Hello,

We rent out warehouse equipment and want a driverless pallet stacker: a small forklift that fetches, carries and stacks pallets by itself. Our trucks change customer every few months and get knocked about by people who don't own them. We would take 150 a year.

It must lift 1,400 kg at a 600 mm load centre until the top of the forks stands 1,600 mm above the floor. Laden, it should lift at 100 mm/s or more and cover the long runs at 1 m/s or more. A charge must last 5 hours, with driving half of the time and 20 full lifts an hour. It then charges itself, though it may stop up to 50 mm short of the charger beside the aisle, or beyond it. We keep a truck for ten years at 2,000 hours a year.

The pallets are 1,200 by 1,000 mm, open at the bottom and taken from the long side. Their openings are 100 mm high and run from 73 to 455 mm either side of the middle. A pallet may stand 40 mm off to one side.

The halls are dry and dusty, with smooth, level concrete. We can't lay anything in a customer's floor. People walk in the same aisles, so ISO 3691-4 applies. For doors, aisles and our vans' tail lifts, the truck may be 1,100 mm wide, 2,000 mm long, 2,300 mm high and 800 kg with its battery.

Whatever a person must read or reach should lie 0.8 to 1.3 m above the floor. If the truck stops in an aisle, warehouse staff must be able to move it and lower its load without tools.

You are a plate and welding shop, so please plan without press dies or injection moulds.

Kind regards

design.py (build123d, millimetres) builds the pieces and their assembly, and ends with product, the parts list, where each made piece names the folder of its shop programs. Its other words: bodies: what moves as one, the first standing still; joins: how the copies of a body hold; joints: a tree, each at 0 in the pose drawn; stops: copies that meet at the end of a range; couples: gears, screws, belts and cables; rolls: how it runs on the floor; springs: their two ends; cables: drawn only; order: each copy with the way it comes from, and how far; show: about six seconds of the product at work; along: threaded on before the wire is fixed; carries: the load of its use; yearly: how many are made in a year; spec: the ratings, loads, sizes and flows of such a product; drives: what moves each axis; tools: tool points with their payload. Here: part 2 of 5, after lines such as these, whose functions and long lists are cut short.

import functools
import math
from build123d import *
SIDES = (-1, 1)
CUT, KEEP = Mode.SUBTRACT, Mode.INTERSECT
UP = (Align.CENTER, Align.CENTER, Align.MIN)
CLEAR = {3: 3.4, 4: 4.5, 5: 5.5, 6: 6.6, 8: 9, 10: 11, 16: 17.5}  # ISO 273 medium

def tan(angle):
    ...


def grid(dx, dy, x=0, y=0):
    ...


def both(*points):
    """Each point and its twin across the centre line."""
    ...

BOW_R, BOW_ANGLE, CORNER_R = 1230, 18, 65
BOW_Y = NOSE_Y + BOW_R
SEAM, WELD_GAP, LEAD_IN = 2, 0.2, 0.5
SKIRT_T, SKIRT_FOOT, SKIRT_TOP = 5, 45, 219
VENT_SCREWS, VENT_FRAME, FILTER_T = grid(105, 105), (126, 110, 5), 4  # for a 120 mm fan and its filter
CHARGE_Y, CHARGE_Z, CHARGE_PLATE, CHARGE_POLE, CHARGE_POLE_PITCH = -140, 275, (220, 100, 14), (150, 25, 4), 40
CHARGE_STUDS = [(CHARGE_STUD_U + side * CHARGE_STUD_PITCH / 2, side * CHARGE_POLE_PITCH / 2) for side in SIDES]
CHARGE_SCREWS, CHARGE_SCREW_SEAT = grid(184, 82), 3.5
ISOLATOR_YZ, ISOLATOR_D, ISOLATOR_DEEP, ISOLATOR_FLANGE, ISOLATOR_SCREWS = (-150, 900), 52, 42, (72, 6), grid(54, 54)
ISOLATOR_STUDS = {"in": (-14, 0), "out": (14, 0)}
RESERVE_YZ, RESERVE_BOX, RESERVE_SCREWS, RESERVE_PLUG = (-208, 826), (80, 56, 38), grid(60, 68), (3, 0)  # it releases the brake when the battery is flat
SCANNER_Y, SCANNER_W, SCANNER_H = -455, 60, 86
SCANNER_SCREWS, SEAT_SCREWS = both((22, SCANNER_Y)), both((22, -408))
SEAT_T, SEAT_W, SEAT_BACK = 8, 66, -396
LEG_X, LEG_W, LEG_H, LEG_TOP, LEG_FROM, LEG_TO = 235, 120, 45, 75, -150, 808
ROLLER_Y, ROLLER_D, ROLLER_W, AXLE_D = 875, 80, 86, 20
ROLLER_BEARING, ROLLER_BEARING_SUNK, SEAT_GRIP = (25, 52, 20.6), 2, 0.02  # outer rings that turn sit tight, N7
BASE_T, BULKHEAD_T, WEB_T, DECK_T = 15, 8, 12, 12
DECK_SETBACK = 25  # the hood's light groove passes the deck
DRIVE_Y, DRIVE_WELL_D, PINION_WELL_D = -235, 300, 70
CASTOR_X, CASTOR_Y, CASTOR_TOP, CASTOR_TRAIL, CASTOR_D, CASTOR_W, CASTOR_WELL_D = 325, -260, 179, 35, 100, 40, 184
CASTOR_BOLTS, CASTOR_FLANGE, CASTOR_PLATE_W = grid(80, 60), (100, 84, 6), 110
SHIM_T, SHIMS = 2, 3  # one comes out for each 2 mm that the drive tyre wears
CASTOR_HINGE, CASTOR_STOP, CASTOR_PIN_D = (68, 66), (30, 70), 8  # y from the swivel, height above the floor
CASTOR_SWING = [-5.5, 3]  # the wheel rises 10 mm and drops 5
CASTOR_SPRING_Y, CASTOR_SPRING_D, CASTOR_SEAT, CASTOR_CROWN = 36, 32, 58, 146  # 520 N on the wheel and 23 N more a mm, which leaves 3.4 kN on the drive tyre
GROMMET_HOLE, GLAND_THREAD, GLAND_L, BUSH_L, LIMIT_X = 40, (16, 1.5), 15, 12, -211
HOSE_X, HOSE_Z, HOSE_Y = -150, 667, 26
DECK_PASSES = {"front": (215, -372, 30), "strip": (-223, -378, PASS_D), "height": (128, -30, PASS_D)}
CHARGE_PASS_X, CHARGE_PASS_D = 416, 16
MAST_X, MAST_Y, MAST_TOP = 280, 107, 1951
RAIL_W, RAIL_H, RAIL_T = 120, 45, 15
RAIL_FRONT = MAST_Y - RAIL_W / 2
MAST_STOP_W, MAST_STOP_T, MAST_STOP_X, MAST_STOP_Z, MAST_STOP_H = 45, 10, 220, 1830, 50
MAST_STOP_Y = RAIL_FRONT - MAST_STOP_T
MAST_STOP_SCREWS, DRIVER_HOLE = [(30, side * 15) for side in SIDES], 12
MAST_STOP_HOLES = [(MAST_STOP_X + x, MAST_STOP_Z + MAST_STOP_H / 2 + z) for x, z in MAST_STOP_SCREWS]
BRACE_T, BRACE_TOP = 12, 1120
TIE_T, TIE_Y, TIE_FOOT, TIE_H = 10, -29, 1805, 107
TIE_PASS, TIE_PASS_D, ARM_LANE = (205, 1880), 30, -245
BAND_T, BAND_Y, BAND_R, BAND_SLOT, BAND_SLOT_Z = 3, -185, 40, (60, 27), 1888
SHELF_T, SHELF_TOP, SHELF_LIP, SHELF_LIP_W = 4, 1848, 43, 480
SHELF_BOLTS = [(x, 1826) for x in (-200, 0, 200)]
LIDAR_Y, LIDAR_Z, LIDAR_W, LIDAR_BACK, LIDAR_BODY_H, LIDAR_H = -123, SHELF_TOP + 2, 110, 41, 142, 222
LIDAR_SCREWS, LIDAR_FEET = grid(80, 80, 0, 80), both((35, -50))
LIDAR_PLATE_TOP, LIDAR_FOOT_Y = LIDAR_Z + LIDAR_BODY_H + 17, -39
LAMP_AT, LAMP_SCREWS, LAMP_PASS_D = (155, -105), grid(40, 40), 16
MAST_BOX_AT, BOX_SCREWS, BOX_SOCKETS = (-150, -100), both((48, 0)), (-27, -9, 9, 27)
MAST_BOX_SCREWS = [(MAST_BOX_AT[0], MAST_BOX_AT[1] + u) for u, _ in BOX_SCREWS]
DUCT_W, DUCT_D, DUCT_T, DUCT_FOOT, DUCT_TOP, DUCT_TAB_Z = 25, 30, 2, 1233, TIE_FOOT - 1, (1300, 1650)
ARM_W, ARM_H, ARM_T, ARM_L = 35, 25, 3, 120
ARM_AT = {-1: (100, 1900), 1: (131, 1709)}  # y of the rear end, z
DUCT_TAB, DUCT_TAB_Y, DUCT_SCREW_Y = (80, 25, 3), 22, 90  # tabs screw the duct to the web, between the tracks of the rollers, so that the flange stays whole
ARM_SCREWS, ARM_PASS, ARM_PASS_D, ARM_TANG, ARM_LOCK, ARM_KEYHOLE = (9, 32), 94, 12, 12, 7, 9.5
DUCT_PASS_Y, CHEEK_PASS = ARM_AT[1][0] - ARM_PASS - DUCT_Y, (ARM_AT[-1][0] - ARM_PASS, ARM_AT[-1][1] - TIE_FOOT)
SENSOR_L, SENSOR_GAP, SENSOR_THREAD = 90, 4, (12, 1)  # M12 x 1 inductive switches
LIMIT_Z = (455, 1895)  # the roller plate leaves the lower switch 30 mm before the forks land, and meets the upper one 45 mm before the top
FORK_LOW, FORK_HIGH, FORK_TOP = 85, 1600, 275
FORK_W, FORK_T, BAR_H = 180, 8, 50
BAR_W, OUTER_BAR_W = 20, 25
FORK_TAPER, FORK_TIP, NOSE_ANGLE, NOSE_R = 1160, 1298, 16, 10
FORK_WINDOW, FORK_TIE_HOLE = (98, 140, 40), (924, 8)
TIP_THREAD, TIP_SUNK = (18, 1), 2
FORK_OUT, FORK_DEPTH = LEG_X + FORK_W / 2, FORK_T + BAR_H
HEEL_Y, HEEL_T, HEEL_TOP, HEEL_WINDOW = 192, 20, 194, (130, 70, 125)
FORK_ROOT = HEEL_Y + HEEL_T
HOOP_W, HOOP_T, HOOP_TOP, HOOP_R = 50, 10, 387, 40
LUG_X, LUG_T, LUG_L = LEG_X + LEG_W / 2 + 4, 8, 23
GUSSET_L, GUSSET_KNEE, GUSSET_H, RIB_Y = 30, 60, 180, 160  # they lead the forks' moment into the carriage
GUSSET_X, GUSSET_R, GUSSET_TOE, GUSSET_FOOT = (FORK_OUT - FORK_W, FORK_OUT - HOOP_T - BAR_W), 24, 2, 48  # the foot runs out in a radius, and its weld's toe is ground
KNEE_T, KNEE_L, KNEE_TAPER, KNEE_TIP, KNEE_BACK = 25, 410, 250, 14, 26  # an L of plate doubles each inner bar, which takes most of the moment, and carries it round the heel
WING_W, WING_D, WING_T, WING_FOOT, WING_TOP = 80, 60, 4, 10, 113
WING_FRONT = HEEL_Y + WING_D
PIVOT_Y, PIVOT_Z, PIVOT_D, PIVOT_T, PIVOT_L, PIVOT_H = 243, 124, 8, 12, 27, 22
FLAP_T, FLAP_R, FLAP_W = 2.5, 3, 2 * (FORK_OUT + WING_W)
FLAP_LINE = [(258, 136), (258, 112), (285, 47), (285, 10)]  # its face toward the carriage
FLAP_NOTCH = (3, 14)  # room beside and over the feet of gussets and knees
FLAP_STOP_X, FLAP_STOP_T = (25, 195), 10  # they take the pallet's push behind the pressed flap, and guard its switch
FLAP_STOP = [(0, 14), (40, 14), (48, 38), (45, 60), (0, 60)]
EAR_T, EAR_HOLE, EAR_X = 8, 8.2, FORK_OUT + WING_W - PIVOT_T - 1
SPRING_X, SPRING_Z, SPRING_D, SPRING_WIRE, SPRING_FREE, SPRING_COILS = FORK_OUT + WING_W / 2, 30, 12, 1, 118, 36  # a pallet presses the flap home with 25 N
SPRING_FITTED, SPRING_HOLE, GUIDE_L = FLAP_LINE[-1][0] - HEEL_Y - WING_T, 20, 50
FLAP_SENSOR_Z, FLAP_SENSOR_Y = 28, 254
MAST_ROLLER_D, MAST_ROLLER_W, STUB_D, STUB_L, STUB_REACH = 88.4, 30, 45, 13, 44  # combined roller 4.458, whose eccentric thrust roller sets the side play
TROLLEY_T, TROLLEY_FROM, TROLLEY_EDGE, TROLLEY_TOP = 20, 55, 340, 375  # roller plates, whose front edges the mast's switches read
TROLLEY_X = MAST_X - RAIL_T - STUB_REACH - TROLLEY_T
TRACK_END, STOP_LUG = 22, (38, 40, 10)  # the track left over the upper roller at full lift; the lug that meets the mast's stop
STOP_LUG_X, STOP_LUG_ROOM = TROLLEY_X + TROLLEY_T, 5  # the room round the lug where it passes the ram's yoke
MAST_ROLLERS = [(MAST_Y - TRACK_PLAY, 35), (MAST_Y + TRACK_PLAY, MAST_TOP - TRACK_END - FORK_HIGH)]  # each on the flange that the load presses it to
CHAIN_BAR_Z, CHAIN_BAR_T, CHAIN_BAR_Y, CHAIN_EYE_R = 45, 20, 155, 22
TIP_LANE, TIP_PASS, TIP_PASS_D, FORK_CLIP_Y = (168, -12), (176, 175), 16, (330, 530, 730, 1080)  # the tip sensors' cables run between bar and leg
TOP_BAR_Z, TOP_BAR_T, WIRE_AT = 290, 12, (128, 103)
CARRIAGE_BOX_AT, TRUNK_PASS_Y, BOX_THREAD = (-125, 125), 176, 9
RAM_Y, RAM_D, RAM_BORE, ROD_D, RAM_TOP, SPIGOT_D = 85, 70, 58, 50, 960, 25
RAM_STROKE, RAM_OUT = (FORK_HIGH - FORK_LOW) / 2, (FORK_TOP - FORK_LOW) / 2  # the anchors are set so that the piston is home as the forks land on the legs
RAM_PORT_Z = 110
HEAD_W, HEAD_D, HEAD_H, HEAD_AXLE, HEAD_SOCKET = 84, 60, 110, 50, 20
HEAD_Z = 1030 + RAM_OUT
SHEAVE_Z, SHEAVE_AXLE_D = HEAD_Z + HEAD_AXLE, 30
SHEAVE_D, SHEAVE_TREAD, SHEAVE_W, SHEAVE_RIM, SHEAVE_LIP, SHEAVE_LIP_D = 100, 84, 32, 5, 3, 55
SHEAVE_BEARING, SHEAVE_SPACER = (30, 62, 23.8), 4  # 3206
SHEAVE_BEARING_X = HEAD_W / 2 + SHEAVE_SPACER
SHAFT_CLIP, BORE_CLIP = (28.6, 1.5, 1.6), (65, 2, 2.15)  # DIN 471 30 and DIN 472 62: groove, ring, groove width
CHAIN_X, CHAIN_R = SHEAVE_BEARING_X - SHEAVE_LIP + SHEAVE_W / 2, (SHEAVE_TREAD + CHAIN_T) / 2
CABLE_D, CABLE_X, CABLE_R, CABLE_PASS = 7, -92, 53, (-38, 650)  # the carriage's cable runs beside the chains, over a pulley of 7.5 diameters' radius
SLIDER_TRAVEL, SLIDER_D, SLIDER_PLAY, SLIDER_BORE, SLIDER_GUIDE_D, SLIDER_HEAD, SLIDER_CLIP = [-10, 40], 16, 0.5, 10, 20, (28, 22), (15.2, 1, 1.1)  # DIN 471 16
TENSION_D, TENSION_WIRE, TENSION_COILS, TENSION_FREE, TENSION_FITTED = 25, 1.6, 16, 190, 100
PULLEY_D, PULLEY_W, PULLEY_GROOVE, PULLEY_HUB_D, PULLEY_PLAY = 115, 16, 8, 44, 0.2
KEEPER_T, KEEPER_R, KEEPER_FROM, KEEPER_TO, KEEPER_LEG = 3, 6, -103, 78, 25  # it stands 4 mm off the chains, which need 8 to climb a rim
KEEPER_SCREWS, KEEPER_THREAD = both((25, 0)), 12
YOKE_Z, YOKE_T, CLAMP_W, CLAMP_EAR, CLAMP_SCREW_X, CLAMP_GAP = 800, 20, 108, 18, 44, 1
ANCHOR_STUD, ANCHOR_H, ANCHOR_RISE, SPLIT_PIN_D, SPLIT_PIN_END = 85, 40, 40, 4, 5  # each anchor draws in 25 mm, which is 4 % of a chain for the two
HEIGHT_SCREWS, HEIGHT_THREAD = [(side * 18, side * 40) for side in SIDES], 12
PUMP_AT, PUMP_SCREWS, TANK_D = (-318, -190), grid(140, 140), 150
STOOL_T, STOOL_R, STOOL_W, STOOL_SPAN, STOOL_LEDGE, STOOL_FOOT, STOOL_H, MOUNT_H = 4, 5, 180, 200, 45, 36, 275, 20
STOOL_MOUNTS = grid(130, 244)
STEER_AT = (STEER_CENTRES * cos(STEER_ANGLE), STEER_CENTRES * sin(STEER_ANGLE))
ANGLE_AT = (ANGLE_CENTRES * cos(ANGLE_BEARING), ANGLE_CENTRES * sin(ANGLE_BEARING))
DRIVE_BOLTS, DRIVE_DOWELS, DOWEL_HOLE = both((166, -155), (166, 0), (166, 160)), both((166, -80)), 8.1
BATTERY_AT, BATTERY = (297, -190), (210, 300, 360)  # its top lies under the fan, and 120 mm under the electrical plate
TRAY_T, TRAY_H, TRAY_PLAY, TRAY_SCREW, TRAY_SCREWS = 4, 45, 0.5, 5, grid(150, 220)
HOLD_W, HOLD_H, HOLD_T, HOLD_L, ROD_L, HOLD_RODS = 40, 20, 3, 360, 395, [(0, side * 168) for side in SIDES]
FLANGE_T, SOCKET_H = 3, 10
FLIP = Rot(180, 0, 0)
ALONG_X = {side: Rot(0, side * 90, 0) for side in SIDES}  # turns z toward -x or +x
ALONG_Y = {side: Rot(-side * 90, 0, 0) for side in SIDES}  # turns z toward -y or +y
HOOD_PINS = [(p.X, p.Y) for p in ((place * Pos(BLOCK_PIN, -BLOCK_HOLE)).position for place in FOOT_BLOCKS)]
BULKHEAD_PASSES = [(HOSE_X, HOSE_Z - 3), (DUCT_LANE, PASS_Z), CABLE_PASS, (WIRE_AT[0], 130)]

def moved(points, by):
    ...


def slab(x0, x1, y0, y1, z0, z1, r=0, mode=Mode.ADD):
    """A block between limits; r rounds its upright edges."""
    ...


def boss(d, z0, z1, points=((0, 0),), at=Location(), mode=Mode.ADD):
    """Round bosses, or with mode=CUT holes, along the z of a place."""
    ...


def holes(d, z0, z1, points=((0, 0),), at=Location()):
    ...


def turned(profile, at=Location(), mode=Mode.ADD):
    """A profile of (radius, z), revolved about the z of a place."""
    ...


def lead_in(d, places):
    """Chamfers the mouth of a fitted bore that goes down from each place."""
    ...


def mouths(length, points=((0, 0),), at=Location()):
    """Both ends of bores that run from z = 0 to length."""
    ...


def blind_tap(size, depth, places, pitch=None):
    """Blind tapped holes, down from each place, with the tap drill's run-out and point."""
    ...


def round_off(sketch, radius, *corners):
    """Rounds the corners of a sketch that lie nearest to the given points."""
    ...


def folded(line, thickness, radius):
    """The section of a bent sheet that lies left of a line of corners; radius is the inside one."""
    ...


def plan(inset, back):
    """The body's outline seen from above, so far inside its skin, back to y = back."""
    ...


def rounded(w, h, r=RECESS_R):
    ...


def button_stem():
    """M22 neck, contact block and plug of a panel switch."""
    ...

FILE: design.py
def make_deck():
    with BuildPart() as part:
        with BuildSketch():
            add(plan(SKIRT_T, -BULKHEAD_T))
            with Locations((0, BOW_Y)):
                Circle(BOW_R - DECK_SETBACK, mode=KEEP)
            with Locations((0, DRIVE_Y)):
                Circle(DRIVE_WELL_D / 2, mode=CUT)
                with Locations(STEER_AT, ANGLE_AT):
                    Circle(PINION_WELL_D / 2, mode=CUT)
        extrude(amount=DECK_T)
        for x, y, d in DECK_PASSES.values():
            holes(d, 0, DECK_T, [(x, y)])
        holes(CHARGE_PASS_D, 0, DECK_T, [(CHARGE_PASS_X, CHARGE_Y + u) for u, _ in CHARGE_STUDS])
        holes(10, 0, DECK_T, moved(DRIVE_BOLTS, (0, DRIVE_Y)))
        holes(8, 0, DECK_T, moved(DRIVE_DOWELS, (0, DRIVE_Y)) + HOOD_PINS + moved(STOOL_MOUNTS, PUMP_AT) + moved(HOLD_RODS, BATTERY_AT))
        holes(TRAY_SCREW, 0, DECK_T, moved(TRAY_SCREWS, BATTERY_AT))
    return part.part


def make_scanner_seat():
    with BuildPart() as part:
        with BuildSketch():
            with Locations((0, SCANNER_Y)):
                Circle(SEAT_W / 2)
                Rectangle(SEAT_W, SEAT_BACK - SCANNER_Y, align=(Align.CENTER, Align.MIN))
        extrude(amount=SEAT_T)
        holes(5, 0, SEAT_T, SEAT_SCREWS)
        for point in SCANNER_SCREWS:
            countersunk(4, SEAT_T, Pos(*point) * FLIP)
    return part.part


def countersunk(size, depth, place):
    """A clearance hole for ISO 10642, down from a place."""
    head, hole = 1.12 * size, CLEAR[size] / 2
    turned([(0, 0), (head, 0), (hole, hole - head), (hole, -depth), (0, -depth)], place, CUT)


def make_scanner_body():
    half = SCANNER_W / 2
    with BuildPart() as part:
        with BuildSketch() as outline:
            Rectangle(SCANNER_W, SCANNER_W)
            round_off(outline, 14, *both((half, -half)))
        extrude(amount=44)
        chamfer(part.edges().group_by(Axis.Z)[-1], 3)
        slab(-13, 13, -half, 0.6 - half, 10, 34, mode=CUT)
        boss(12, 0, half + SOCKET_H, [(-9, -28), (9, -28)], ALONG_Y[1])
        holes(4, 0, 8, moved(SCANNER_SCREWS, (0, -SCANNER_Y)))
    return part.part


def make_scanner_window():
    with BuildPart() as part:
        turned([(0, 44), (26, 44), (23, SCANNER_H - 4), (0, SCANNER_H - 4)])
    return part.part


def make_scanner_cap():
    with BuildPart() as part:
        turned([(0, SCANNER_H - 4), (32, SCANNER_H - 4), (32, SCANNER_H - 1), (31, SCANNER_H), (0, SCANNER_H)])
    return part.part


def make_castor_shim():
    with BuildPart() as part:
        extrude(rounded(*CASTOR_FLANGE[:2], 10), SHIM_T)
        holes(CLEAR[8], 0, SHIM_T, CASTOR_BOLTS)
    return part.part


def make_castor_top():
    """z = 0 is its top; the castor's fork and arm have z = 0 on the floor."""
    w, length, t = CASTOR_FLANGE
    with BuildPart() as part:
        slab(-w / 2, w / 2, -length / 2, length / 2, -t, 0, 10)
        boss(60, -17, -t)
        boss(20, -25, -17)
        holes(CLEAR[8], -t, 0, CASTOR_BOLTS)
    return part.part


def castor_stop(angle):
    """Where the arm's stop pin stands when the arm has swung so far."""
    return Vector(*CASTOR_HINGE) + (Vector(*CASTOR_STOP) - Vector(*CASTOR_HINGE)).rotate(Axis.Z, angle)


def make_castor_fork():
    """The swivel's lower race, with the crown that the spring bears on and the cheeks that carry the arm."""
    (y, z), inside, top = CASTOR_HINGE, CASTOR_W / 2 + 5.2, CASTOR_CROWN + 6
    low, high = (castor_stop(angle) for angle in CASTOR_SWING)
    with BuildPart() as part:
        with BuildSketch(Plane.YZ) as side:
            Polygon((-30, top), (-30, CASTOR_CROWN - 10), (16, z - 12), (y + 12, z - 12), (y + 12, top), align=None)
            round_off(side, 11, (16, z - 12), (y + 12, z - 12))
            with Locations(CASTOR_HINGE):
                Circle(6.05, mode=CUT)
            with Locations((low + high) / 2):
                Circle((CASTOR_PIN_D + (high - low).length) / 2, mode=CUT)
        extrude(amount=inside + 5, both=True)
        slab(-inside, inside, -CASTOR_D, CASTOR_D, 0, CASTOR_CROWN, mode=CUT)
        boss(60, top, CASTOR_TOP - 17.1)
        holes(20.1, CASTOR_TOP - 25.1, CASTOR_TOP - 17)
        boss(15.5, CASTOR_CROWN - 20, CASTOR_CROWN, [(0, CASTOR_SPRING_Y)])
    return part.part


def make_castor_arm():
    """Two side plates with the spring's seat between them, the axle, the hinge pin and the stop pin."""
    (y, z), inside, axle = CASTOR_HINGE, CASTOR_W / 2 + 1, (-CASTOR_TRAIL, CASTOR_D / 2)
    corners = [(-CASTOR_TRAIL - 13, axle[1] - 12), (-CASTOR_TRAIL - 13, axle[1] + 14), (y + 11, z + 18), (y + 11, z - 16)]
    with BuildPart() as part:
        with BuildSketch(Plane.YZ) as side:
            Polygon(*corners[::-1], align=None)
            round_off(side, 10, *corners)
        extrude(amount=inside + 4, both=True)
        slab(-inside, inside, -CASTOR_D, CASTOR_D, 0, CASTOR_D, mode=CUT)
        slab(-inside, inside, CASTOR_SPRING_Y - 18, CASTOR_SPRING_Y + 18, CASTOR_SEAT - 8, CASTOR_SEAT)
        boss(15.5, CASTOR_SEAT, CASTOR_SEAT + 20, [(0, CASTOR_SPRING_Y)])
        for centre in (axle, CASTOR_HINGE):
            boss(12, -inside - 9, inside + 9, at=Pos(0, *centre) * ALONG_X[1])
        for side in SIDES:
            boss(19, inside + 4, inside + 9, at=Pos(0, *axle) * ALONG_X[side])
            boss(CASTOR_PIN_D, inside + 4, inside + 9, at=Pos(0, *CASTOR_STOP) * ALONG_X[side])
    return part.part


def make_castor_spring():
    return sleeve(CASTOR_SPRING_D / 2, CASTOR_SPRING_D, CASTOR_CROWN - CASTOR_SEAT)


def make_castor_hub():
    return sleeve(12.1, CASTOR_D - 14, CASTOR_W)


def make_castor_tyre():
    r = CASTOR_D / 2
    with BuildPart() as part:
        turned([(r - 7, 0), (r - 2, 0), (r, 3), (r, CASTOR_W - 3), (r - 2, CASTOR_W), (r - 7, CASTOR_W)])
    return part.part


def make_vent_frame():
    w, window, t = VENT_FRAME
    with BuildPart() as part:
        slab(-w / 2, w / 2, -w / 2, w / 2, -t, 0, 6)
        holes(window, -t, 0)
        holes(4, -t, 0, VENT_SCREWS)
    return part.part


def make_fan_filter():
    """The fan draws in through it, so that no dust is sucked in below. Its mesh is not drawn"""
    with BuildPart() as part:
        slab(-60, 60, -60, 60, 0, FILTER_T, 7)
        holes(VENT_FRAME[1], 0, FILTER_T)
        with PolarLocations(0, 3):
            Box(VENT_FRAME[1] + 4, 2, 2, align=UP)
        holes(CLEAR[4], 0, FILTER_T, VENT_SCREWS)
    return part.part


def make_speaker():
    with BuildPart() as part:
        slab(-60, 60, -60, 60, 0, 4, 7)
        turned([(0, 4), (55, 4), (30, 22), (30, 34), (0, 34)])
        turned([(0, 0), (51, 0), (16, 18), (0, 14)], mode=CUT)
        boss(10, 34, 34 + SOCKET_H)
        holes(CLEAR[4], 0, 4, VENT_SCREWS)
    return part.part


def make_fan():
    with BuildPart() as part:
        slab(-60, 60, -60, 60, 0, 4, 7)
        boss(120, 4, 25)
        holes(114, 0, 25)
        boss(44, 1, 25)
        with Locations(Pos(0, 0, 23.5)):
            with PolarLocations(39, 3):
                Box(38, 5, 3)
        with Locations(Pos(0, 0, 11)):
            with PolarLocations(37, 7):
                Box(34, 22, 1.5, rotation=(40, 0, 0))
        boss(10, 58, 60 + SOCKET_H, [(0, 14)], Plane.XZ.location)
        holes(CLEAR[4], 0, 4, VENT_SCREWS)
    return part.part


def make_charging_plate():
    """x runs along the truck and y up."""
    (length, h, t), (pole_l, pole_h, pole_t) = CHARGE_PLATE, CHARGE_POLE
    with BuildPart() as part:
        with BuildSketch(Plane.XZ):
            Polygon((-length / 2, 0), (length / 2, 0), (length / 2, 2), (pole_l / 2, t), (-pole_l / 2, t), (-length / 2, 2), align=None)
        extrude(amount=h / 2, both=True)
        for _, y in CHARGE_STUDS:
            slab(-pole_l / 2, pole_l / 2, y - pole_h / 2, y + pole_h / 2, t - pole_t, t, 3, CUT)
        holes(14, 0, t, CHARGE_STUDS)
        holes(CLEAR[5], 0, t, CHARGE_SCREWS)
        holes(10, CHARGE_SCREW_SEAT, t, CHARGE_SCREWS)
    return part.part


def charging_pole(k):
    """The lower or the upper pole, flush with the plate, and its stud with the nut that holds it."""
    (pole_l, pole_h, pole_t), t, (_, y) = CHARGE_POLE, CHARGE_PLATE[2], CHARGE_STUDS[k]
    with BuildPart() as part:
        slab(-pole_l / 2, pole_l / 2, y - pole_h / 2, y + pole_h / 2, t - pole_t, t, 3)
        boss(14, -20, t - pole_t, [CHARGE_STUDS[k]])
        boss(20, -6, 0, [CHARGE_STUDS[k]])
    return part.part


def make_isolator():
    w, t = ISOLATOR_FLANGE
    with BuildPart() as part:
        slab(-w / 2, w / 2, -w / 2, w / 2, 0, t, 8)
        boss(ISOLATOR_D, -ISOLATOR_DEEP, 0)
        boss(18, -ISOLATOR_DEEP - 18, -ISOLATOR_DEEP, ISOLATOR_STUDS.values())
        holes(20, -10, t)
        holes(28, -14, -10)
        holes(CLEAR[5], 0, t, ISOLATOR_SCREWS)
    return part.part


def make_isolator_knob():
    t = ISOLATOR_FLANGE[1]
    with BuildPart() as part:
        turned([(0, -14), (14, -14), (14, -10), (10, -10), (10, t), (24, t), (24, t + 8), (21, t + 11), (0, t + 11)])
        slab(-6, 6, -24, 24, t + 11, t + 30, 4)
        holes(7, -6, 6, at=Pos(0, 12, t + 21) * ALONG_X[1])  # for a padlock
    return part.part


def make_reserve_battery():
    """z = 0 is the face that lies on the skirt."""
    w, h, t = RESERVE_BOX
    with BuildPart() as part:
        slab(-w / 2, w / 2, -h / 2 - 12, h / 2 + 12, 0, FLANGE_T, 3)
        slab(-w / 2, w / 2, -h / 2, h / 2, FLANGE_T, t, 5)
        boss(15, t, t + SOCKET_H, [RESERVE_PLUG])
        holes(CLEAR[5], 0, FLANGE_T, RESERVE_SCREWS)
    return part.part


def make_service_socket():
    """With its cap on."""
    with BuildPart() as part:
        turned([(0, 0), (16, 0), (16, 3), (12, 3), (12, 6), (15, 6), (15, 19), (13, 21), (0, 21)])
        button_stem()
    return part.part


def make_release_button():
    """Its button lies sunk in a collar, so that nothing presses it by chance."""
    with BuildPart() as part:
        turned([(0, 0), (15, 0), (15, 14), (12, 14), (12, 8), (11, 8), (11, 10), (0, 10)])
        button_stem()
        boss(20, -52, -44)
    return part.part


def make_lowering_pull():
    with BuildPart() as part:
        turned([(0, 0), (15, 0), (15, 4), (5, 6), (5, 22), (0, 22)])
        slab(-8, 8, -30, 30, 22, 34, 6)
        button_stem()
    return part.part


# ================================================================ mast
DUCT_SEATS = [Pos(0, DUCT_SCREW_Y - MAST_Y, z) * ALONG_X[1] for z in DUCT_TAB_Z]


def stop_seats(side):
    return [Pos(side * (x - MAST_X), -RAIL_W / 2, z) * ALONG_Y[-1] for x, z in MAST_STOP_HOLES]


def arm_seats(side):
    y, z = ARM_AT[side]
    return [Pos(0, y - back - MAST_Y, z) * ALONG_X[side] for back in ARM_SCREWS]


def upright(side):
    """A mast channel about the middle of its back, open toward the centre line; z is the height above the floor."""
    with BuildPart() as part:
        with BuildSketch(Plane.XY.offset(LEG_TOP)):
            with Locations((-side * RAIL_H / 2, 0)):
                Rectangle(RAIL_H, RAIL_W)
                with Locations((-side * RAIL_T, 0)):
                    Rectangle(RAIL_H, RAIL_W - 2 * RAIL_T, mode=CUT)
        extrude(amount=MAST_TOP - LEG_TOP)
        for place in stop_seats(side):
            holes(8, -RAIL_T, 0, at=place)
        for place in arm_seats(side):
            holes(5, -RAIL_T, 0, at=place)
    return part.part


def make_left_upright():
    return upright(-1)


def make_right_upright():
    with BuildPart() as part:
        add(upright(1))
        for place in DUCT_SEATS:
            holes(5, -RAIL_T, 0, at=place)
    return part.part


def make_mast_stop():
    """About the middle of its inner edge, which overhangs the flange and stands in the way of the carriage's lug."""
    with BuildPart() as part:
        slab(0, MAST_STOP_W, 0, MAST_STOP_T, -MAST_STOP_H / 2, MAST_STOP_H / 2)
        holes(CLEAR[8], -MAST_STOP_T, 0, MAST_STOP_SCREWS, Plane.XZ.location)
    return part.part


def make_mast_brace():
    with BuildPart() as part:
        slab(0, RAIL_FRONT, LEG_TOP, BRACE_TOP, 0, BRACE_T)
    return part.part


def make_tie_cheek():
    with BuildPart() as part:
        slab(TIE_Y + TIE_T, RAIL_FRONT, 0, TIE_H, 0, TIE_T)
        holes(ARM_PASS_D, 0, TIE_T, [CHEEK_PASS])
    return part.part


def make_top_tie():
    with BuildPart() as part:
        slab(-MAST_X, MAST_X, TIE_FOOT, TIE_FOOT + TIE_H, 0, TIE_T)
        holes(CLEAR[8], 0, TIE_T, SHELF_BOLTS)
        holes(TIE_PASS_D, 0, TIE_T, [TIE_PASS])
        holes(DRIVER_HOLE, 0, TIE_T, both(*MAST_STOP_HOLES))
        holes(ARM_PASS_D, 0, TIE_T, [(ARM_LANE, ARM_AT[-1][1])])
        holes(SENSOR_THREAD[0], 0, TIE_T, [(LIMIT_X, LIMIT_Z[1])])
    return part.part


def make_band():
    back = TIE_Y - 1
    with BuildPart() as part:
        extrude(folded([(-MAST_X, back), (-MAST_X, BAND_Y), (MAST_X, BAND_Y), (MAST_X, back)], BAND_T, BAND_R - BAND_T), TIE_H, dir=(0, 0, 1))
        with BuildSketch(Plane.XZ.offset(-BAND_Y)):
            with Locations((0, BAND_SLOT_Z - TIE_FOOT)):
                SlotOverall(*BAND_SLOT)
        extrude(amount=-BAND_T, mode=CUT)
    return part.part


def make_shelf():
    """z = 0 is its top."""
    half, front, bend = MAST_X - BAND_T, BAND_Y + BAND_T, TIE_Y - 2 * SHELF_T
    with BuildPart() as part:
        with BuildSketch() as outline:
            Polygon((-half, front), (half, front), (half, bend - 3), (-half, bend - 3), align=None)
            round_off(outline, BAND_R - BAND_T + 1, *both((half, front)))
        extrude(amount=-SHELF_T)
        extrude(Plane.YZ * folded([(TIE_Y, -SHELF_LIP), (TIE_Y, 0), (bend - 10, 0)], SHELF_T, SHELF_T), SHELF_LIP_W / 2, both=True)
        holes(CLEAR[8], -TIE_Y, SHELF_T - TIE_Y, moved(SHELF_BOLTS, (0, -SHELF_TOP)), Plane.XZ.location)
        holes(CLEAR[6], -SHELF_T, 0, LIDAR_FEET)
        holes(CLEAR[4], -SHELF_T, 0, moved(LAMP_SCREWS, LAMP_AT))
        holes(LAMP_PASS_D, -SHELF_T, 0, [LAMP_AT])
        holes(4, -SHELF_T, 0, MAST_BOX_SCREWS)
    return part.part


def make_lidar_bracket():
    """z = 0 is the shelf's top."""
    face = LIDAR_Y + LIDAR_BACK
    with BuildPart() as part:
        extrude(Plane.YZ * folded([(face, LIDAR_PLATE_TOP - SHELF_TOP), (face, 0), (LIDAR_FOOT_Y, 0)], SHELF_T, SHELF_T), LIDAR_W / 2, both=True)
        holes(CLEAR[6], 0, SHELF_T, LIDAR_FEET)
        holes(CLEAR[6], -face - SHELF_T, -face, moved(LIDAR_SCREWS, (0, LIDAR_Z - SHELF_TOP)), Plane.XZ.location)
    return part.part


def make_lidar_body():
    r = LIDAR_W / 2
    with BuildPart() as part:
        with BuildSketch():
            Circle(r)
            Rectangle(2 * LIDAR_W, LIDAR_W, align=(Align.CENTER, Align.MIN), mode=CUT)
            Rectangle(LIDAR_W, LIDAR_BACK, align=(Align.CENTER, Align.MIN))
        extrude(amount=LIDAR_BODY_H)
        turned([(r - 1.5, 106), (r + 0.5, 106), (r + 0.5, 109), (r - 1.5, 109)], mode=CUT)
        slab(-9, 9, -r, 2 - r, 80, 106, mode=CUT)
        boss(16, 0, r + SOCKET_H, at=Pos(0, 30, 16) * ALONG_X[1])
        holes(6, -LIDAR_BACK, 12 - LIDAR_BACK, LIDAR_SCREWS, Plane.XZ.location)
    return part.part


def make_lidar_neck():
    with BuildPart() as part:
        boss(LIDAR_W - 14, LIDAR_BODY_H, LIDAR_BODY_H + 18)
        slab(-LIDAR_W, LIDAR_W, LIDAR_BACK, LIDAR_W, 0, LIDAR_H, mode=CUT)
        slab(-LIDAR_W / 2, LIDAR_W / 2, 10, LIDAR_BACK, LIDAR_BODY_H, LIDAR_BODY_H + 18)
        holes(30.1, LIDAR_BODY_H + 2, LIDAR_BODY_H + 18)
    return part.part


def make_lidar_head():
    foot, r = LIDAR_BODY_H + 18.1, LIDAR_W / 2
    with BuildPart() as part:
        with BuildSketch(Plane.XZ) as section:
            Polygon((0, foot - 15), (15, foot - 15), (15, foot), (r, foot), (r, foot + 17), (32, foot + 21), (29, LIDAR_H), (0, LIDAR_H), align=None)
            round_off(section, 8, (r, foot + 17))
            round_off(section, 12, (29, LIDAR_H))
        revolve(axis=Axis.Z)
        holes(36, 22, r, at=Pos(0, 0, LIDAR_H - 22) * ALONG_Y[-1])
    return part.part


def make_lidar_lens():
    with BuildPart() as part:
        turned([(0, 22), (18, 22), (18, 26), (10, 29), (0, 30)])
    return part.part


def make_lamp_base():
    with BuildPart() as part:
        boss(84, 0, 20)
        boss(12, -SHELF_T - SOCKET_H, 0)
        holes(4, 0, 11, LAMP_SCREWS)
    return part.part


def make_lamp_dome():
    with BuildPart() as part:
        boss(76, 20, 52)
        fillet(part.edges().sort_by(Axis.Z)[-1], 14)
    return part.part


def make_junction_box():
    with BuildPart() as part:
        slab(-55, 55, -10, 10, 0, FLANGE_T, 4)
        slab(-40, 40, -25, 25, 0, 30, 5)
        boss(18, -25 - SOCKET_H, -25, [(0, 15)], Plane.XZ.location)
        boss(11, 25, 25 + SOCKET_H, [(u, 15) for u in BOX_SOCKETS], Plane.XZ.location)
        holes(CLEAR[4], 0, FLANGE_T, BOX_SCREWS)
    return part.part


def box_tube(w, h, wall):
    with BuildSketch(mode=Mode.PRIVATE) as section:
        RectangleRounded(w, h, 1.5 * wall)
        RectangleRounded(w - 2 * wall, h - 2 * wall, 0.5 * wall, mode=CUT)
    return section.sketch


def make_cable_duct():
    """z is the height above the floor."""
    with BuildPart() as part:
        extrude(Plane.XY.offset(DUCT_FOOT) * box_tube(DUCT_W, DUCT_D, DUCT_T), DUCT_TOP - DUCT_FOOT)
        holes(ARM_PASS_D, 0, DUCT_W, at=Pos(0, DUCT_PASS_Y, ARM_AT[1][1]) * ALONG_X[1])
    return part.part


def make_duct_tab():
    """About its screw."""
    length, h, t = DUCT_TAB
    with BuildPart() as part:
        slab(DUCT_TAB_Y - DUCT_SCREW_Y, DUCT_TAB_Y - DUCT_SCREW_Y + length, -h / 2, h / 2, 0, t, 3)
        holes(CLEAR[5], 0, t)
    return part.part


def make_duct_bush():
    """z = 0 is the duct's end."""
    w, d = DUCT_W / 2 - DUCT_T, DUCT_D / 2 - DUCT_T
    with BuildPart() as part:
        slab(-DUCT_W / 2, DUCT_W / 2, -DUCT_D / 2, DUCT_D / 2, -1, 0, 1.5 * DUCT_T)
        slab(-w, w, -d, d, 0, 10, DUCT_T / 2)
        slab(1 - w, w - 1, 1 - d, d - 1, -1, 10, 1, CUT)
    return part.part

def make_sensor_arm():
    """It runs from y = 0 toward -y; its wall at -x lies on the mast."""
    with BuildPart() as part:
        extrude(Plane.XZ * box_tube(ARM_W, ARM_H, ARM_T), ARM_L)
        for back in ARM_SCREWS:
            holes(CLEAR[5], 0, ARM_W, at=Pos(0, -back) * ALONG_X[-1])
            holes(ARM_KEYHOLE, 0, ARM_W, at=Pos(0, -back) * ALONG_X[1])
        holes(ARM_PASS_D, 0, ARM_W, at=Pos(0, -ARM_PASS) * ALONG_X[-1])
        holes(CLEAR[4], -ARM_H, 0, [(0, ARM_LOCK - ARM_L)])
    return part.part


def make_arm_sensor():
    w, h = ARM_W / 2 - ARM_T, ARM_H / 2 - ARM_T
    with BuildPart() as part:
        with BuildSketch(Plane.XZ):
            RectangleRounded(2 * w - 0.4, 2 * h, 2)
        extrude(amount=-ARM_TANG)
        with BuildSketch(Plane.XZ):
            RectangleRounded(ARM_W - 2, ARM_H, 3)
        extrude(amount=36)
        holes(10, 35, 36, both((7, 0)), Plane.XZ.location)
        holes(4, -h, 8 - h, [(0, ARM_LOCK)])
    return part.part


def make_inductive_switch():
    """Its face is at z = 0."""
    with BuildPart() as part:
        turned([(0, 0), (5.5, 0), (6, -0.5), (6, 10 - SENSOR_L), (5, 10 - SENSOR_L), (5, -SENSOR_L), (0, -SENSOR_L)])
    return part.part


# ================================================================ forks and carriage
def make_fork_top():
    half, tip = FORK_W / 2, FORK_W / 2 - (FORK_TIP - FORK_TAPER) * tan(NOSE_ANGLE)
    with BuildPart() as part:
        with BuildSketch() as outline:
            Polygon((-half, FORK_ROOT), (half, FORK_ROOT), (half, FORK_TAPER), (tip, FORK_TIP), (-tip, FORK_TIP), (-half, FORK_TAPER), align=None)
            round_off(outline, NOSE_R + FORK_T, *both((tip, FORK_TIP)))
            with Locations((0, ROLLER_Y)):
                RectangleRounded(*FORK_WINDOW, mode=CUT)
        extrude(amount=-FORK_T)
    return part.part


def fork_bar(width):
    """Its face at +x is flush with the fork's edge."""
    with BuildPart() as part:
        with BuildSketch():
            Polygon((-width / 2, FORK_ROOT), (width / 2, FORK_ROOT), (width / 2, FORK_TAPER), (-width / 2, FORK_TAPER - width * tan(NOSE_ANGLE)), align=None)
        extrude(amount=BAR_H / 2, both=True)
    return part.part


def make_outer_fork_bar():
    return fork_bar(OUTER_BAR_W)


def make_inner_fork_bar():
    y, d = FORK_TIE_HOLE
    with BuildPart() as part:
        add(fork_bar(BAR_W))
        holes(d, -BAR_W, BAR_W, at=Pos(0, y) * ALONG_X[1])  # takes the tie of the tip sensor's cable
    return part.part


def make_fork_nose():
    half, tip = FORK_W / 2, FORK_W / 2 - (FORK_TIP - FORK_TAPER) * tan(NOSE_ANGLE)
    with BuildPart() as part:
        extrude(folded([(half, FORK_TAPER), (tip, FORK_TIP), (-tip, FORK_TIP), (-half, FORK_TAPER)], FORK_T, NOSE_R), BAR_H / 2, both=True)
        holes(TIP_THREAD[0], FORK_TIP - FORK_T, FORK_TIP, at=ALONG_Y[1])
    return part.part


def make_tip_sensor():
    """Its lens is at z = 0."""
    with BuildPart() as part:
        turned([(0, -1), (6.5, -1), (6.5, 0), (9, 0), (9, -42), (6, -42), (6, -54), (0, -54)])
    return part.part


def make_heel_plate():
    shoulder, gap = FORK_OUT - HOOP_T, FORK_W - BAR_W - OUTER_BAR_W
    w, h, z = HEEL_WINDOW
    with BuildPart() as part:
        with BuildSketch():
            Polygon((-FORK_OUT, -FORK_DEPTH), (FORK_OUT, -FORK_DEPTH), (FORK_OUT, 0), (shoulder, 0), (shoulder, HEEL_TOP), (-shoulder, HEEL_TOP), (-shoulder, 0), (-FORK_OUT, 0), align=None)
            with Locations(*both((FORK_OUT - OUTER_BAR_W - gap / 2, -FORK_T))):  # the legs pass here
                Rectangle(gap, FORK_DEPTH, align=(Align.CENTER, Align.MAX), mode=CUT)
            with Locations((0, z)):
                RectangleRounded(w, h, 20, mode=CUT)
        extrude(amount=HEEL_T)
        holes(SENSOR_THREAD[0], 0, HEEL_T, [(0, FLAP_SENSOR_Z)])
        blind_tap(4, BOX_THREAD, [Pos(x, y, HEEL_T) for x, y in moved(BOX_SCREWS, CARRIAGE_BOX_AT)])
    return part.part


def make_heel_lug():
    """Welded behind the heel plate, it keeps the lowered fork over its leg."""
    with BuildPart() as part:
        slab(-LUG_L, 0, -FORK_DEPTH, 4, 0, LUG_T)
    return part.part


def make_heel_gusset():
    """It stands on the fork, over a bar, and stays behind the pressed flap."""
    centre = (GUSSET_L + GUSSET_R, GUSSET_TOE + GUSSET_R)
    with BuildPart() as part:
        with BuildSketch():
            Polygon((0, 0), (GUSSET_FOOT, 0), (GUSSET_FOOT, centre[1]), (GUSSET_L, centre[1]), (GUSSET_L, GUSSET_KNEE), (GUSSET_L / 3, GUSSET_H), (0, GUSSET_H), align=None)
            with Locations(centre):
                Circle(GUSSET_R, mode=CUT)
        extrude(amount=BAR_W)
    return part.part


def make_heel_knee():
    """It lies against the fork's inner side, flush with its top, and has no weld toe in the corner."""
    with BuildPart() as part:
        with BuildSketch() as outline:
            Polygon((0, -FORK_DEPTH), (KNEE_TAPER, -FORK_DEPTH), (KNEE_L, -KNEE_TIP), (KNEE_L, 0), (KNEE_BACK, 0), (KNEE_BACK, GUSSET_KNEE), (GUSSET_L / 3, GUSSET_H), (0, GUSSET_H), align=None)
            round_off(outline, GUSSET_R, (KNEE_BACK, 0))
        extrude(amount=KNEE_T)
    return part.part


def make_flap_stop():
    with BuildPart() as part:
        with BuildSketch():
            Polygon(*FLAP_STOP, align=None)
        extrude(amount=FLAP_STOP_T)
    return part.part


def make_heel_rib():
    """It carries an inner fork bar on behind the heel plate, up to the chain bar."""
    with BuildPart() as part:
        slab(RIB_Y, HEEL_Y, -FORK_DEPTH, CHAIN_BAR_Z, 0, BAR_W)
    return part.part


def make_fork_clip():
    """About the cable that it holds under the fork's top."""
    with BuildPart() as part:
        slab(-3, 3, -10, 10, -3.5, 4)
        holes(4.1, -10, 10, at=ALONG_Y[1])
        slab(-1.5, 1.5, -10, 10, -3.5, 0, mode=CUT)
    return part.part


def make_hoop():
    with BuildPart() as part:
        extrude(Plane.XZ * folded([(FORK_OUT, 0), (FORK_OUT, HOOP_TOP), (-FORK_OUT, HOOP_TOP), (-FORK_OUT, 0)], HOOP_T, HOOP_R - HOOP_T / 2), HOOP_W / 2, both=True)
    return part.part


def make_wing():
    with BuildPart() as part:
        extrude(Plane.XY.offset(WING_FOOT) * box_tube(WING_W, WING_D, WING_T), WING_TOP - WING_FOOT)
        holes(SPRING_HOLE, 0, WING_D, at=Pos(0, 0, SPRING_Z) * ALONG_Y[1])
        holes(PIVOT_D, 0, WING_D, at=Pos(0, 0, SPRING_Z) * ALONG_Y[-1])
    return part.part


def make_pivot_block():
    """About the flap's pivot."""
    front, foot = WING_FRONT - PIVOT_Y, WING_TOP - PIVOT_Z
    with BuildPart() as part:
        slab(front - PIVOT_L, front, foot, foot + PIVOT_H, 0, PIVOT_T)
        holes(PIVOT_D, 0, PIVOT_T)
    return part.part


def make_flap():
    with BuildPart() as part:
        extrude(Plane.YZ * folded(moved(FLAP_LINE, (-PIVOT_Y, -PIVOT_Z)), FLAP_T, FLAP_R), FLAP_W / 2, both=True)
        with BuildSketch(Plane.XZ):
            for x, knee in zip(GUSSET_X, (KNEE_T, 0)):
                with Locations(*both((x + (BAR_W - knee) / 2, FLAP_LINE[-1][1] - PIVOT_Z))):
                    RectangleRounded(BAR_W + knee + 2 * FLAP_NOTCH[0], 2 * FLAP_NOTCH[1], 3)
        extrude(amount=-WING_D, mode=CUT)
    return part.part


def make_flap_ear():
    """About the pivot; its tail comes down on the wing's rim and so ends the flap's swing outward."""
    front, tail, rim = FLAP_LINE[0][0] - PIVOT_Y, HEEL_Y - PIVOT_Y, WING_TOP - PIVOT_Z
    with BuildPart() as part:
        with BuildSketch():
            Polygon((front, 11), (tail, 2), (tail, rim), (tail + 10, rim), (tail + 14, rim + 4), (-12, rim + 4), (-6, rim + 2), (3, rim + 2), (front, rim + 6), align=None)
        extrude(amount=EAR_T)
        holes(EAR_HOLE, 0, EAR_T)
    return part.part


def make_flap_spring():
    return sleeve(SPRING_D - 2 * SPRING_WIRE, SPRING_D, SPRING_FITTED)


def make_roller_plate():
    foot, corner = LEG_TOP - FORK_LOW, TROLLEY_TOP - TROLLEY_EDGE
    with BuildPart() as part:
        with BuildSketch():
            Polygon((TROLLEY_FROM, foot), (HEEL_Y, foot), (HEEL_Y, TROLLEY_EDGE), (HEEL_Y - corner, TROLLEY_TOP), (TROLLEY_FROM + corner, TROLLEY_TOP), (TROLLEY_FROM, TROLLEY_EDGE), align=None)
        extrude(amount=TROLLEY_T)
        holes(STUB_D, 0, TROLLEY_T, MAST_ROLLERS)
        lead_in(STUB_D, mouths(TROLLEY_T, MAST_ROLLERS))
    return part.part


def make_stop_lug():
    """Welded outside a roller plate, it reaches past the plate's front edge and under the mast's stop."""
    w, h, t = STOP_LUG
    top = MAST_STOP_Z - FORK_HIGH
    with BuildPart() as part:
        slab(MAST_STOP_Y, MAST_STOP_Y + w, top - h, top, 0, t)
    return part.part


CHAIN_BAR_PASSES = [*both(TIP_PASS), (CARRIAGE_BOX_AT[0], TRUNK_PASS_Y)]
CABLE_GRIPS = [(CABLE_X, RAM_Y + side * CABLE_R) for side in SIDES]  # the slider in the ram's yoke, and the gland in the chain bar


def make_chain_bar():
    """The left eye is drawn out to take the cable's gland too."""
    y, eyes = RAM_Y + CHAIN_R, ((CABLE_X, -CHAIN_X), (CHAIN_X, CHAIN_X))
    with BuildPart() as part:
        with BuildSketch() as outline:
            Polygon((-TROLLEY_X, CHAIN_BAR_Y), (TROLLEY_X, CHAIN_BAR_Y), (TROLLEY_X, HEEL_Y), (-TROLLEY_X, HEEL_Y), align=None)
            for left, right in eyes:
                with Locations(((left + right) / 2, y)):
                    SlotCenterToCenter(right - left, 2 * CHAIN_EYE_R) if right > left else Circle(CHAIN_EYE_R)
                    Rectangle(right - left + 2 * CHAIN_EYE_R, CHAIN_BAR_Y - y, align=(Align.CENTER, Align.MIN))
                round_off(outline, 10, (left - CHAIN_EYE_R, CHAIN_BAR_Y), (right + CHAIN_EYE_R, CHAIN_BAR_Y))
        extrude(amount=CHAIN_BAR_T)
        holes(CLEAR[16], 0, CHAIN_BAR_T, both((CHAIN_X, y)))
        holes(TIP_PASS_D, 0, CHAIN_BAR_T, CHAIN_BAR_PASSES)
        holes(GLAND_THREAD[0], 0, CHAIN_BAR_T, [CABLE_GRIPS[1]])
    return part.part


def make_top_bar():
    x, y = WIRE_AT
    with BuildPart() as part:
        with BuildSketch():
            Polygon((-TROLLEY_X, CHAIN_BAR_Y), (TROLLEY_X, CHAIN_BAR_Y), (TROLLEY_X, HEEL_Y), (-TROLLEY_X, HEEL_Y), align=None)
            with Locations(WIRE_AT):
                Circle(14)
                Rectangle(28, CHAIN_BAR_Y - y, align=(Align.CENTER, Align.MIN))
        extrude(amount=TOP_BAR_T)
        holes(6, 0, TOP_BAR_T, [WIRE_AT])
    return part.part


def make_wire_eye():
    with BuildPart() as part:
        boss(6, -10, 0)
        turned([(0, 0), (6, 0), (6, 6), (2, 16), (0, 16)])
    return part.part


STUB_SHOULDER, STUB_RACE = 12.4, 52


def make_roller_stub():
    """z = 0 is the roller plate's outer face; the thrust roller stands at its end."""
    r, end = STUB_D / 2 - 0.015, STUB_REACH - 3
    with BuildPart() as part:
        turned([(0, -STUB_L), (r - 1, -STUB_L), (r, 1 - STUB_L), (r, 0), (30, 0), (30, STUB_SHOULDER), (STUB_RACE / 2, STUB_SHOULDER), (STUB_RACE / 2, end), (0, end)])
        boss(26, -9, 9, at=Pos(0, 0, STUB_REACH - 13.2) * ALONG_Y[1])
    return part.part


def make_mast_roller():
    r, w, bore = MAST_ROLLER_D / 2, MAST_ROLLER_W, STUB_RACE / 2 + 0.05
    with BuildPart() as part:
        turned([(bore, 0), (r - 1, 0), (r, 1), (r, w - 1), (r - 1, w), (bore, w)], Pos(0, 0, STUB_SHOULDER + 0.1))
    return part.part


# ================================================================ lift
SADDLE_Y, SADDLE_THREAD = RAM_Y - CLAMP_GAP / 2, 16
SADDLE_SCREWS = [Pos(side * CLAMP_SCREW_X, SADDLE_Y, YOKE_T / 2) * ALONG_Y[1] for side in SIDES]


def make_ram_yoke():
    half = MAST_X - BRACE_T
    right = [(half, 0), (half, RAIL_FRONT), (110, RAIL_FRONT), (85, 64), (CLAMP_W / 2, 64), (CLAMP_W / 2, SADDLE_Y)]
    with BuildPart() as part:
        with BuildSketch():
            Polygon(*right, *[(-x, y) for x, y in right[::-1]], align=None)
            with Locations((0, RAM_Y)):
                Circle(RAM_D / 2, mode=CUT)
            with Locations(*both((STOP_LUG_X + STOP_LUG[2] / 2, RAIL_FRONT))):  # the stop lugs pass here
                RectangleRounded(STOP_LUG[2] + 2 * STOP_LUG_ROOM, 2 * (MAST_STOP_T + STOP_LUG_ROOM), STOP_LUG_ROOM, mode=CUT)
        extrude(amount=YOKE_T)
        holes(CLEAR[16], 0, YOKE_T, both((CHAIN_X, RAM_Y - CHAIN_R)))
        holes(SLIDER_D + SLIDER_PLAY, 0, YOKE_T, [CABLE_GRIPS[0]])
        blind_tap(8, SADDLE_THREAD, SADDLE_SCREWS)
    return part.part


def make_ram_clamp():
    """About the ram's axis."""
    with BuildPart() as part:
        with BuildSketch():
            Circle(RAM_D / 2 + 9)
            Rectangle(CLAMP_W, 2 * CLAMP_EAR)
            with BuildSketch(mode=CUT):
                Circle(RAM_D / 2)
                with Locations((0, CLAMP_GAP / 2)):
                    Rectangle(2 * CLAMP_W, CLAMP_W, align=(Align.CENTER, Align.MAX))
            with Locations(*both((CLAMP_SCREW_X + 3, CLAMP_EAR))):
                Rectangle(21, CLAMP_EAR, align=(Align.CENTER, Align.MIN), mode=CUT)
        extrude(amount=YOKE_T)
        holes(CLEAR[8], -CLAMP_EAR, 0, both((CLAMP_SCREW_X, YOKE_T / 2)), Plane.XZ.location)
    return part.part


PISTON_Z, PISTON_H = 45, 40


def make_ram_barrel():
    """z = 0 is its foot."""
    top, gland, r = RAM_TOP - LEG_TOP, PISTON_Z + PISTON_H + RAM_STROKE, RAM_D / 2
    with BuildPart() as part:
        turned([(0, -20), (SPIGOT_D / 2 - 1, -20), (SPIGOT_D / 2 - 0.1, -19), (SPIGOT_D / 2 - 0.1, 0), (r, 0), (r, top - 2), (r - 2, top), (ROD_D / 2 + 0.05, top),
                (ROD_D / 2 + 0.05, gland), (RAM_BORE / 2, gland), (RAM_BORE / 2, PISTON_Z), (12, PISTON_Z), (12, PISTON_Z - 16), (0, PISTON_Z - 16)])
        port = Pos(0, 0, RAM_PORT_Z - LEG_TOP)  # G3/8 elbow with the hose-burst valve
        boss(24, r - 5, RAM_Y - HOSE_Y + 12, at=port * ALONG_Y[-1])
        boss(20, 0, 34, at=port * Pos(0, HOSE_Y - RAM_Y) * ALONG_X[-1])
        holes(8, 0, RAM_Y - HOSE_Y + 4, at=port * ALONG_Y[-1])
        holes(8, 0, 34, at=port * Pos(0, HOSE_Y - RAM_Y) * ALONG_X[-1])
    return part.part


def make_ram_rod():
    """z = 0 is the shoulder that the head stands on."""
    foot, r, piston = LEG_TOP + PISTON_Z + RAM_OUT - HEAD_Z, ROD_D / 2, RAM_BORE / 2 - 0.05
    with BuildPart() as part:
        turned([(0, foot), (piston, foot), (piston, foot + PISTON_H), (r, foot + PISTON_H), (r, 0), (SPIGOT_D / 2 - 0.03, 0),
                (SPIGOT_D / 2 - 0.03, HEAD_SOCKET - 3), (SPIGOT_D / 2 - 1, HEAD_SOCKET - 2), (0, HEAD_SOCKET - 2)])
    return part.part


def make_ram_head():
    with BuildPart() as part:
        Box(HEAD_W, HEAD_D, HEAD_H, align=UP)
        holes(SHEAVE_AXLE_D, -HEAD_W, HEAD_W, at=Pos(0, 0, HEAD_AXLE) * ALONG_X[1])
        lead_in(SHEAVE_AXLE_D, [Pos(side * HEAD_W / 2, 0, HEAD_AXLE) * ALONG_X[side] for side in SIDES])
        holes(SPIGOT_D, 0, HEAD_SOCKET)
        lead_in(SPIGOT_D, [FLIP])
        for z in (HEAD_SOCKET / 2, HEAD_AXLE):
            holes(8, 0, HEAD_D, at=Pos(0, 0, z) * ALONG_Y[1])
        blind_tap(6, KEEPER_THREAD, [Pos(x, y, HEAD_H) for x, y in KEEPER_SCREWS])
    return part.part


def make_chain_keeper():
    """About the ram's axis; z = 0 is the top of the head. It closes over both sheaves and the cable's pulley."""
    gap = HEAD_H - HEAD_AXLE
    line = [(-gap, -gap - KEEPER_LEG), (-gap, 0), (gap, 0), (gap, -gap - KEEPER_LEG)]
    with BuildPart() as part:
        extrude(Plane.YZ.offset(KEEPER_FROM) * folded(line, KEEPER_T, KEEPER_R), KEEPER_TO - KEEPER_FROM, dir=(1, 0, 0))
        holes(CLEAR[6], 0, KEEPER_T, KEEPER_SCREWS)
    return part.part


CLIP_X = SHEAVE_BEARING_X + SHEAVE_BEARING[2]
PULLEY_FACE = CABLE_X - PULLEY_W / 2
PULLEY_L, PULLEY_CLIP_X = -CLIP_X - SHAFT_CLIP[2] - PULLEY_PLAY - PULLEY_FACE, PULLEY_FACE - PULLEY_PLAY
AXLE_CLIPS = [PULLEY_CLIP_X - SHAFT_CLIP[2], -CLIP_X - SHAFT_CLIP[2], CLIP_X]  # where each groove begins
SHEAVE_AXLE_ENDS = (-105, 75)
SHEAVE_AXLE_PROFILE = [(SHEAVE_AXLE_D / 2 - less, SHEAVE_AXLE_ENDS[end] + z) for less, end, z in ((1, 0, 0), (0.015, 0, 1), (0.015, 1, -1), (1, 1, 0))]


def make_sheave_axle():
    floor, _, width = SHAFT_CLIP
    with BuildPart() as part:
        turned([(0, SHEAVE_AXLE_ENDS[0]), *SHEAVE_AXLE_PROFILE, (0, SHEAVE_AXLE_ENDS[1])])
        for z in AXLE_CLIPS:
            turned([(floor / 2, z), (SHEAVE_AXLE_D, z), (SHEAVE_AXLE_D, z + width), (floor / 2, z + width)], mode=CUT)
    return part.part


def make_cable_pulley():
    """z = 0 is its outer face; it runs on the sheaves' axle."""
    r, bore, hub, tread, rim = PULLEY_D / 2, (SHEAVE_AXLE_D + PULLEY_PLAY) / 2, PULLEY_HUB_D / 2, CABLE_R - CABLE_D / 2, (PULLEY_W - PULLEY_GROOVE) / 2
    with BuildPart() as part:
        turned([(bore, 0), (r, 0), (r, PULLEY_W), (hub, PULLEY_W), (hub, PULLEY_L), (bore + LEAD_IN, PULLEY_L), (bore, PULLEY_L - LEAD_IN)])
        turned([(tread, rim), (r, rim), (r, PULLEY_W - rim), (tread, PULLEY_W - rim)], mode=CUT)
    return part.part


SLIDER_FOOT, SLIDER_CLIP_Z = -TENSION_FITTED - SLIDER_HEAD[1], YOKE_T - SLIDER_TRAVEL[0]
SLIDER_TOP, SLIDER_THREAD = SLIDER_CLIP_Z + 5, GLAND_L + 2
SLIDER_PROFILE = [(SLIDER_D / 2 - LEAD_IN, SLIDER_TOP), (SLIDER_D / 2, SLIDER_TOP - LEAD_IN), (SLIDER_D / 2, -SLIDER_TRAVEL[1]), (SLIDER_GUIDE_D / 2, -SLIDER_TRAVEL[1]),
                  (SLIDER_GUIDE_D / 2, -TENSION_FITTED), (SLIDER_HEAD[0] / 2, -TENSION_FITTED), (SLIDER_HEAD[0] / 2, SLIDER_FOOT)]


def make_cable_slider():
    """z = 0 is the yoke's underside. Its shoulder and its circlip end its travel; the gland is screwed into its head."""
    floor, _, width = SLIDER_CLIP
    with BuildPart() as part:
        turned([(0, SLIDER_TOP), *SLIDER_PROFILE, (0, SLIDER_FOOT)])
        turned([(floor / 2, 0), (SLIDER_D, 0), (SLIDER_D, width), (floor / 2, width)], Pos(0, 0, SLIDER_CLIP_Z), CUT)
        holes(SLIDER_BORE, SLIDER_FOOT, SLIDER_TOP)
        blind_tap(GLAND_THREAD[0], SLIDER_THREAD, [Pos(0, 0, SLIDER_FOOT) * FLIP], GLAND_THREAD[1])
    return part.part


def make_slider_spring():
    return sleeve(TENSION_D - 2 * TENSION_WIRE, TENSION_D, TENSION_FITTED)


def make_sheave():
    r, seat, clip = SHEAVE_D / 2, (SHEAVE_BEARING[1] - SEAT_GRIP) / 2, SHEAVE_LIP + SHEAVE_BEARING[2]
    with BuildPart() as part:
        turned([(SHEAVE_LIP_D / 2, 0), (r, 0), (r, SHEAVE_W - 1), (r - 1, SHEAVE_W), (seat + LEAD_IN, SHEAVE_W), (seat, SHEAVE_W - LEAD_IN), (seat, SHEAVE_LIP), (SHEAVE_LIP_D / 2, SHEAVE_LIP)])
        turned([(SHEAVE_TREAD / 2, SHEAVE_RIM), (r, SHEAVE_RIM), (r, SHEAVE_W - SHEAVE_RIM), (SHEAVE_TREAD / 2, SHEAVE_W - SHEAVE_RIM)], mode=CUT)
        holes(BORE_CLIP[0], clip, clip + BORE_CLIP[2])
    return part.part


def circlip(inner, outer, thickness):
    with BuildPart() as part:
        add(sleeve(inner, outer, thickness))
        slab(0, outer, -3, 3, 0, thickness, mode=CUT)
    return part.part


def make_chain_anchor():
    """z = 0 is the foot of the clevis, into which the chain's end link is pinned."""
    with BuildPart() as part:
        with BuildSketch(Plane.YZ) as outline:
            Rectangle(18, ANCHOR_H, align=(Align.CENTER, Align.MIN))
            round_off(outline, 8, *both((9, ANCHOR_H)))
        extrude(amount=11, both=True)
        for x in (-5, 0, 5):  # for the three inner plates
            slab(x - 1.3, x + 1.3, -9, 9, ANCHOR_H - 20, ANCHOR_H, mode=CUT)
        boss(6, -13, 13, at=Pos(0, 0, ANCHOR_H - 9) * ALONG_X[1])
        boss(16, -ANCHOR_STUD, 0)
        holes(SPLIT_PIN_D, -8, 8, at=Pos(0, 0, SPLIT_PIN_END - ANCHOR_STUD) * ALONG_Y[1])
    return part.part


def make_split_pin():
    """About the middle of the stud, with its eye toward +z and its legs spread."""
    r = SPLIT_PIN_D / 2 - 0.05
    with BuildPart() as part:
        boss(2 * r, -8.1, 9)
        with BuildSketch(Plane.XZ):
            with Locations((0, 11.6)):
                Circle(3.6)
                Circle(1.8, mode=CUT)
            Polygon((-1.8, -8.1), (-5, -13.5), (-3.5, -14.4), (0, -8.6), (3.5, -14.4), (5, -13.5), (1.8, -8.1), align=None)
        extrude(amount=1.5, both=True)
    return part.part


def make_height_encoder():
    with BuildPart() as part:
        slab(-28, 28, -47, 47, 0, 4, 5)
        slab(-28, 28, -32, 32, 4, 66, 6)
        boss(52, 28, 52, at=Pos(0, 0, 36) * ALONG_X[1])
        boss(10, 66, 76)
        boss(12, 32, 32 + SOCKET_H, at=Pos(0, 0, BULKHEAD_PASSES[-1][1] - LEG_TOP) * ALONG_Y[-1])
        holes(CLEAR[5], 0, 4, HEIGHT_SCREWS)
    return part.part


def make_pump_leg():
    """About the pump's axis; two of them face each other round the tank."""
    back = STOOL_SPAN / 2 - STOOL_T
    line = [(STOOL_SPAN / 2 - STOOL_LEDGE, STOOL_H - STOOL_T), (back, STOOL_H - STOOL_T), (back, 0), (STOOL_SPAN / 2 + STOOL_FOOT, 0)]
    with BuildPart() as part:
        extrude(Plane.YZ * folded(line, STOOL_T, STOOL_R), STOOL_W / 2, both=True)
        holes(TANK_D + 4, STOOL_H - STOOL_T, STOOL_H)
        holes(CLEAR[8], STOOL_H - STOOL_T, STOOL_H, PUMP_SCREWS)
        holes(CLEAR[8], 0, STOOL_T, STOOL_MOUNTS)
    return part.part


def make_rubber_mount():
    with BuildPart() as part:
        boss(25, 0, MOUNT_H)
        boss(8, -10, 0)
        holes(8, MOUNT_H - 10, MOUNT_H)
    return part.part


PUMP_STUDS, PUMP_MOTOR_SCREWS, PUMP_MOTOR_TOP, MANIFOLD_H = [(0, -22), (0, 22)], grid(100, 100), 235, 60
VALVE_PLUG, RELAY_PLUG, RELAY_TOP, PORT_OUT, FILLER = (30, -112), (0, -74), 205, 108, (104, -50)
HAND_VALVE = (-55, -106, MANIFOLD_H / 2)
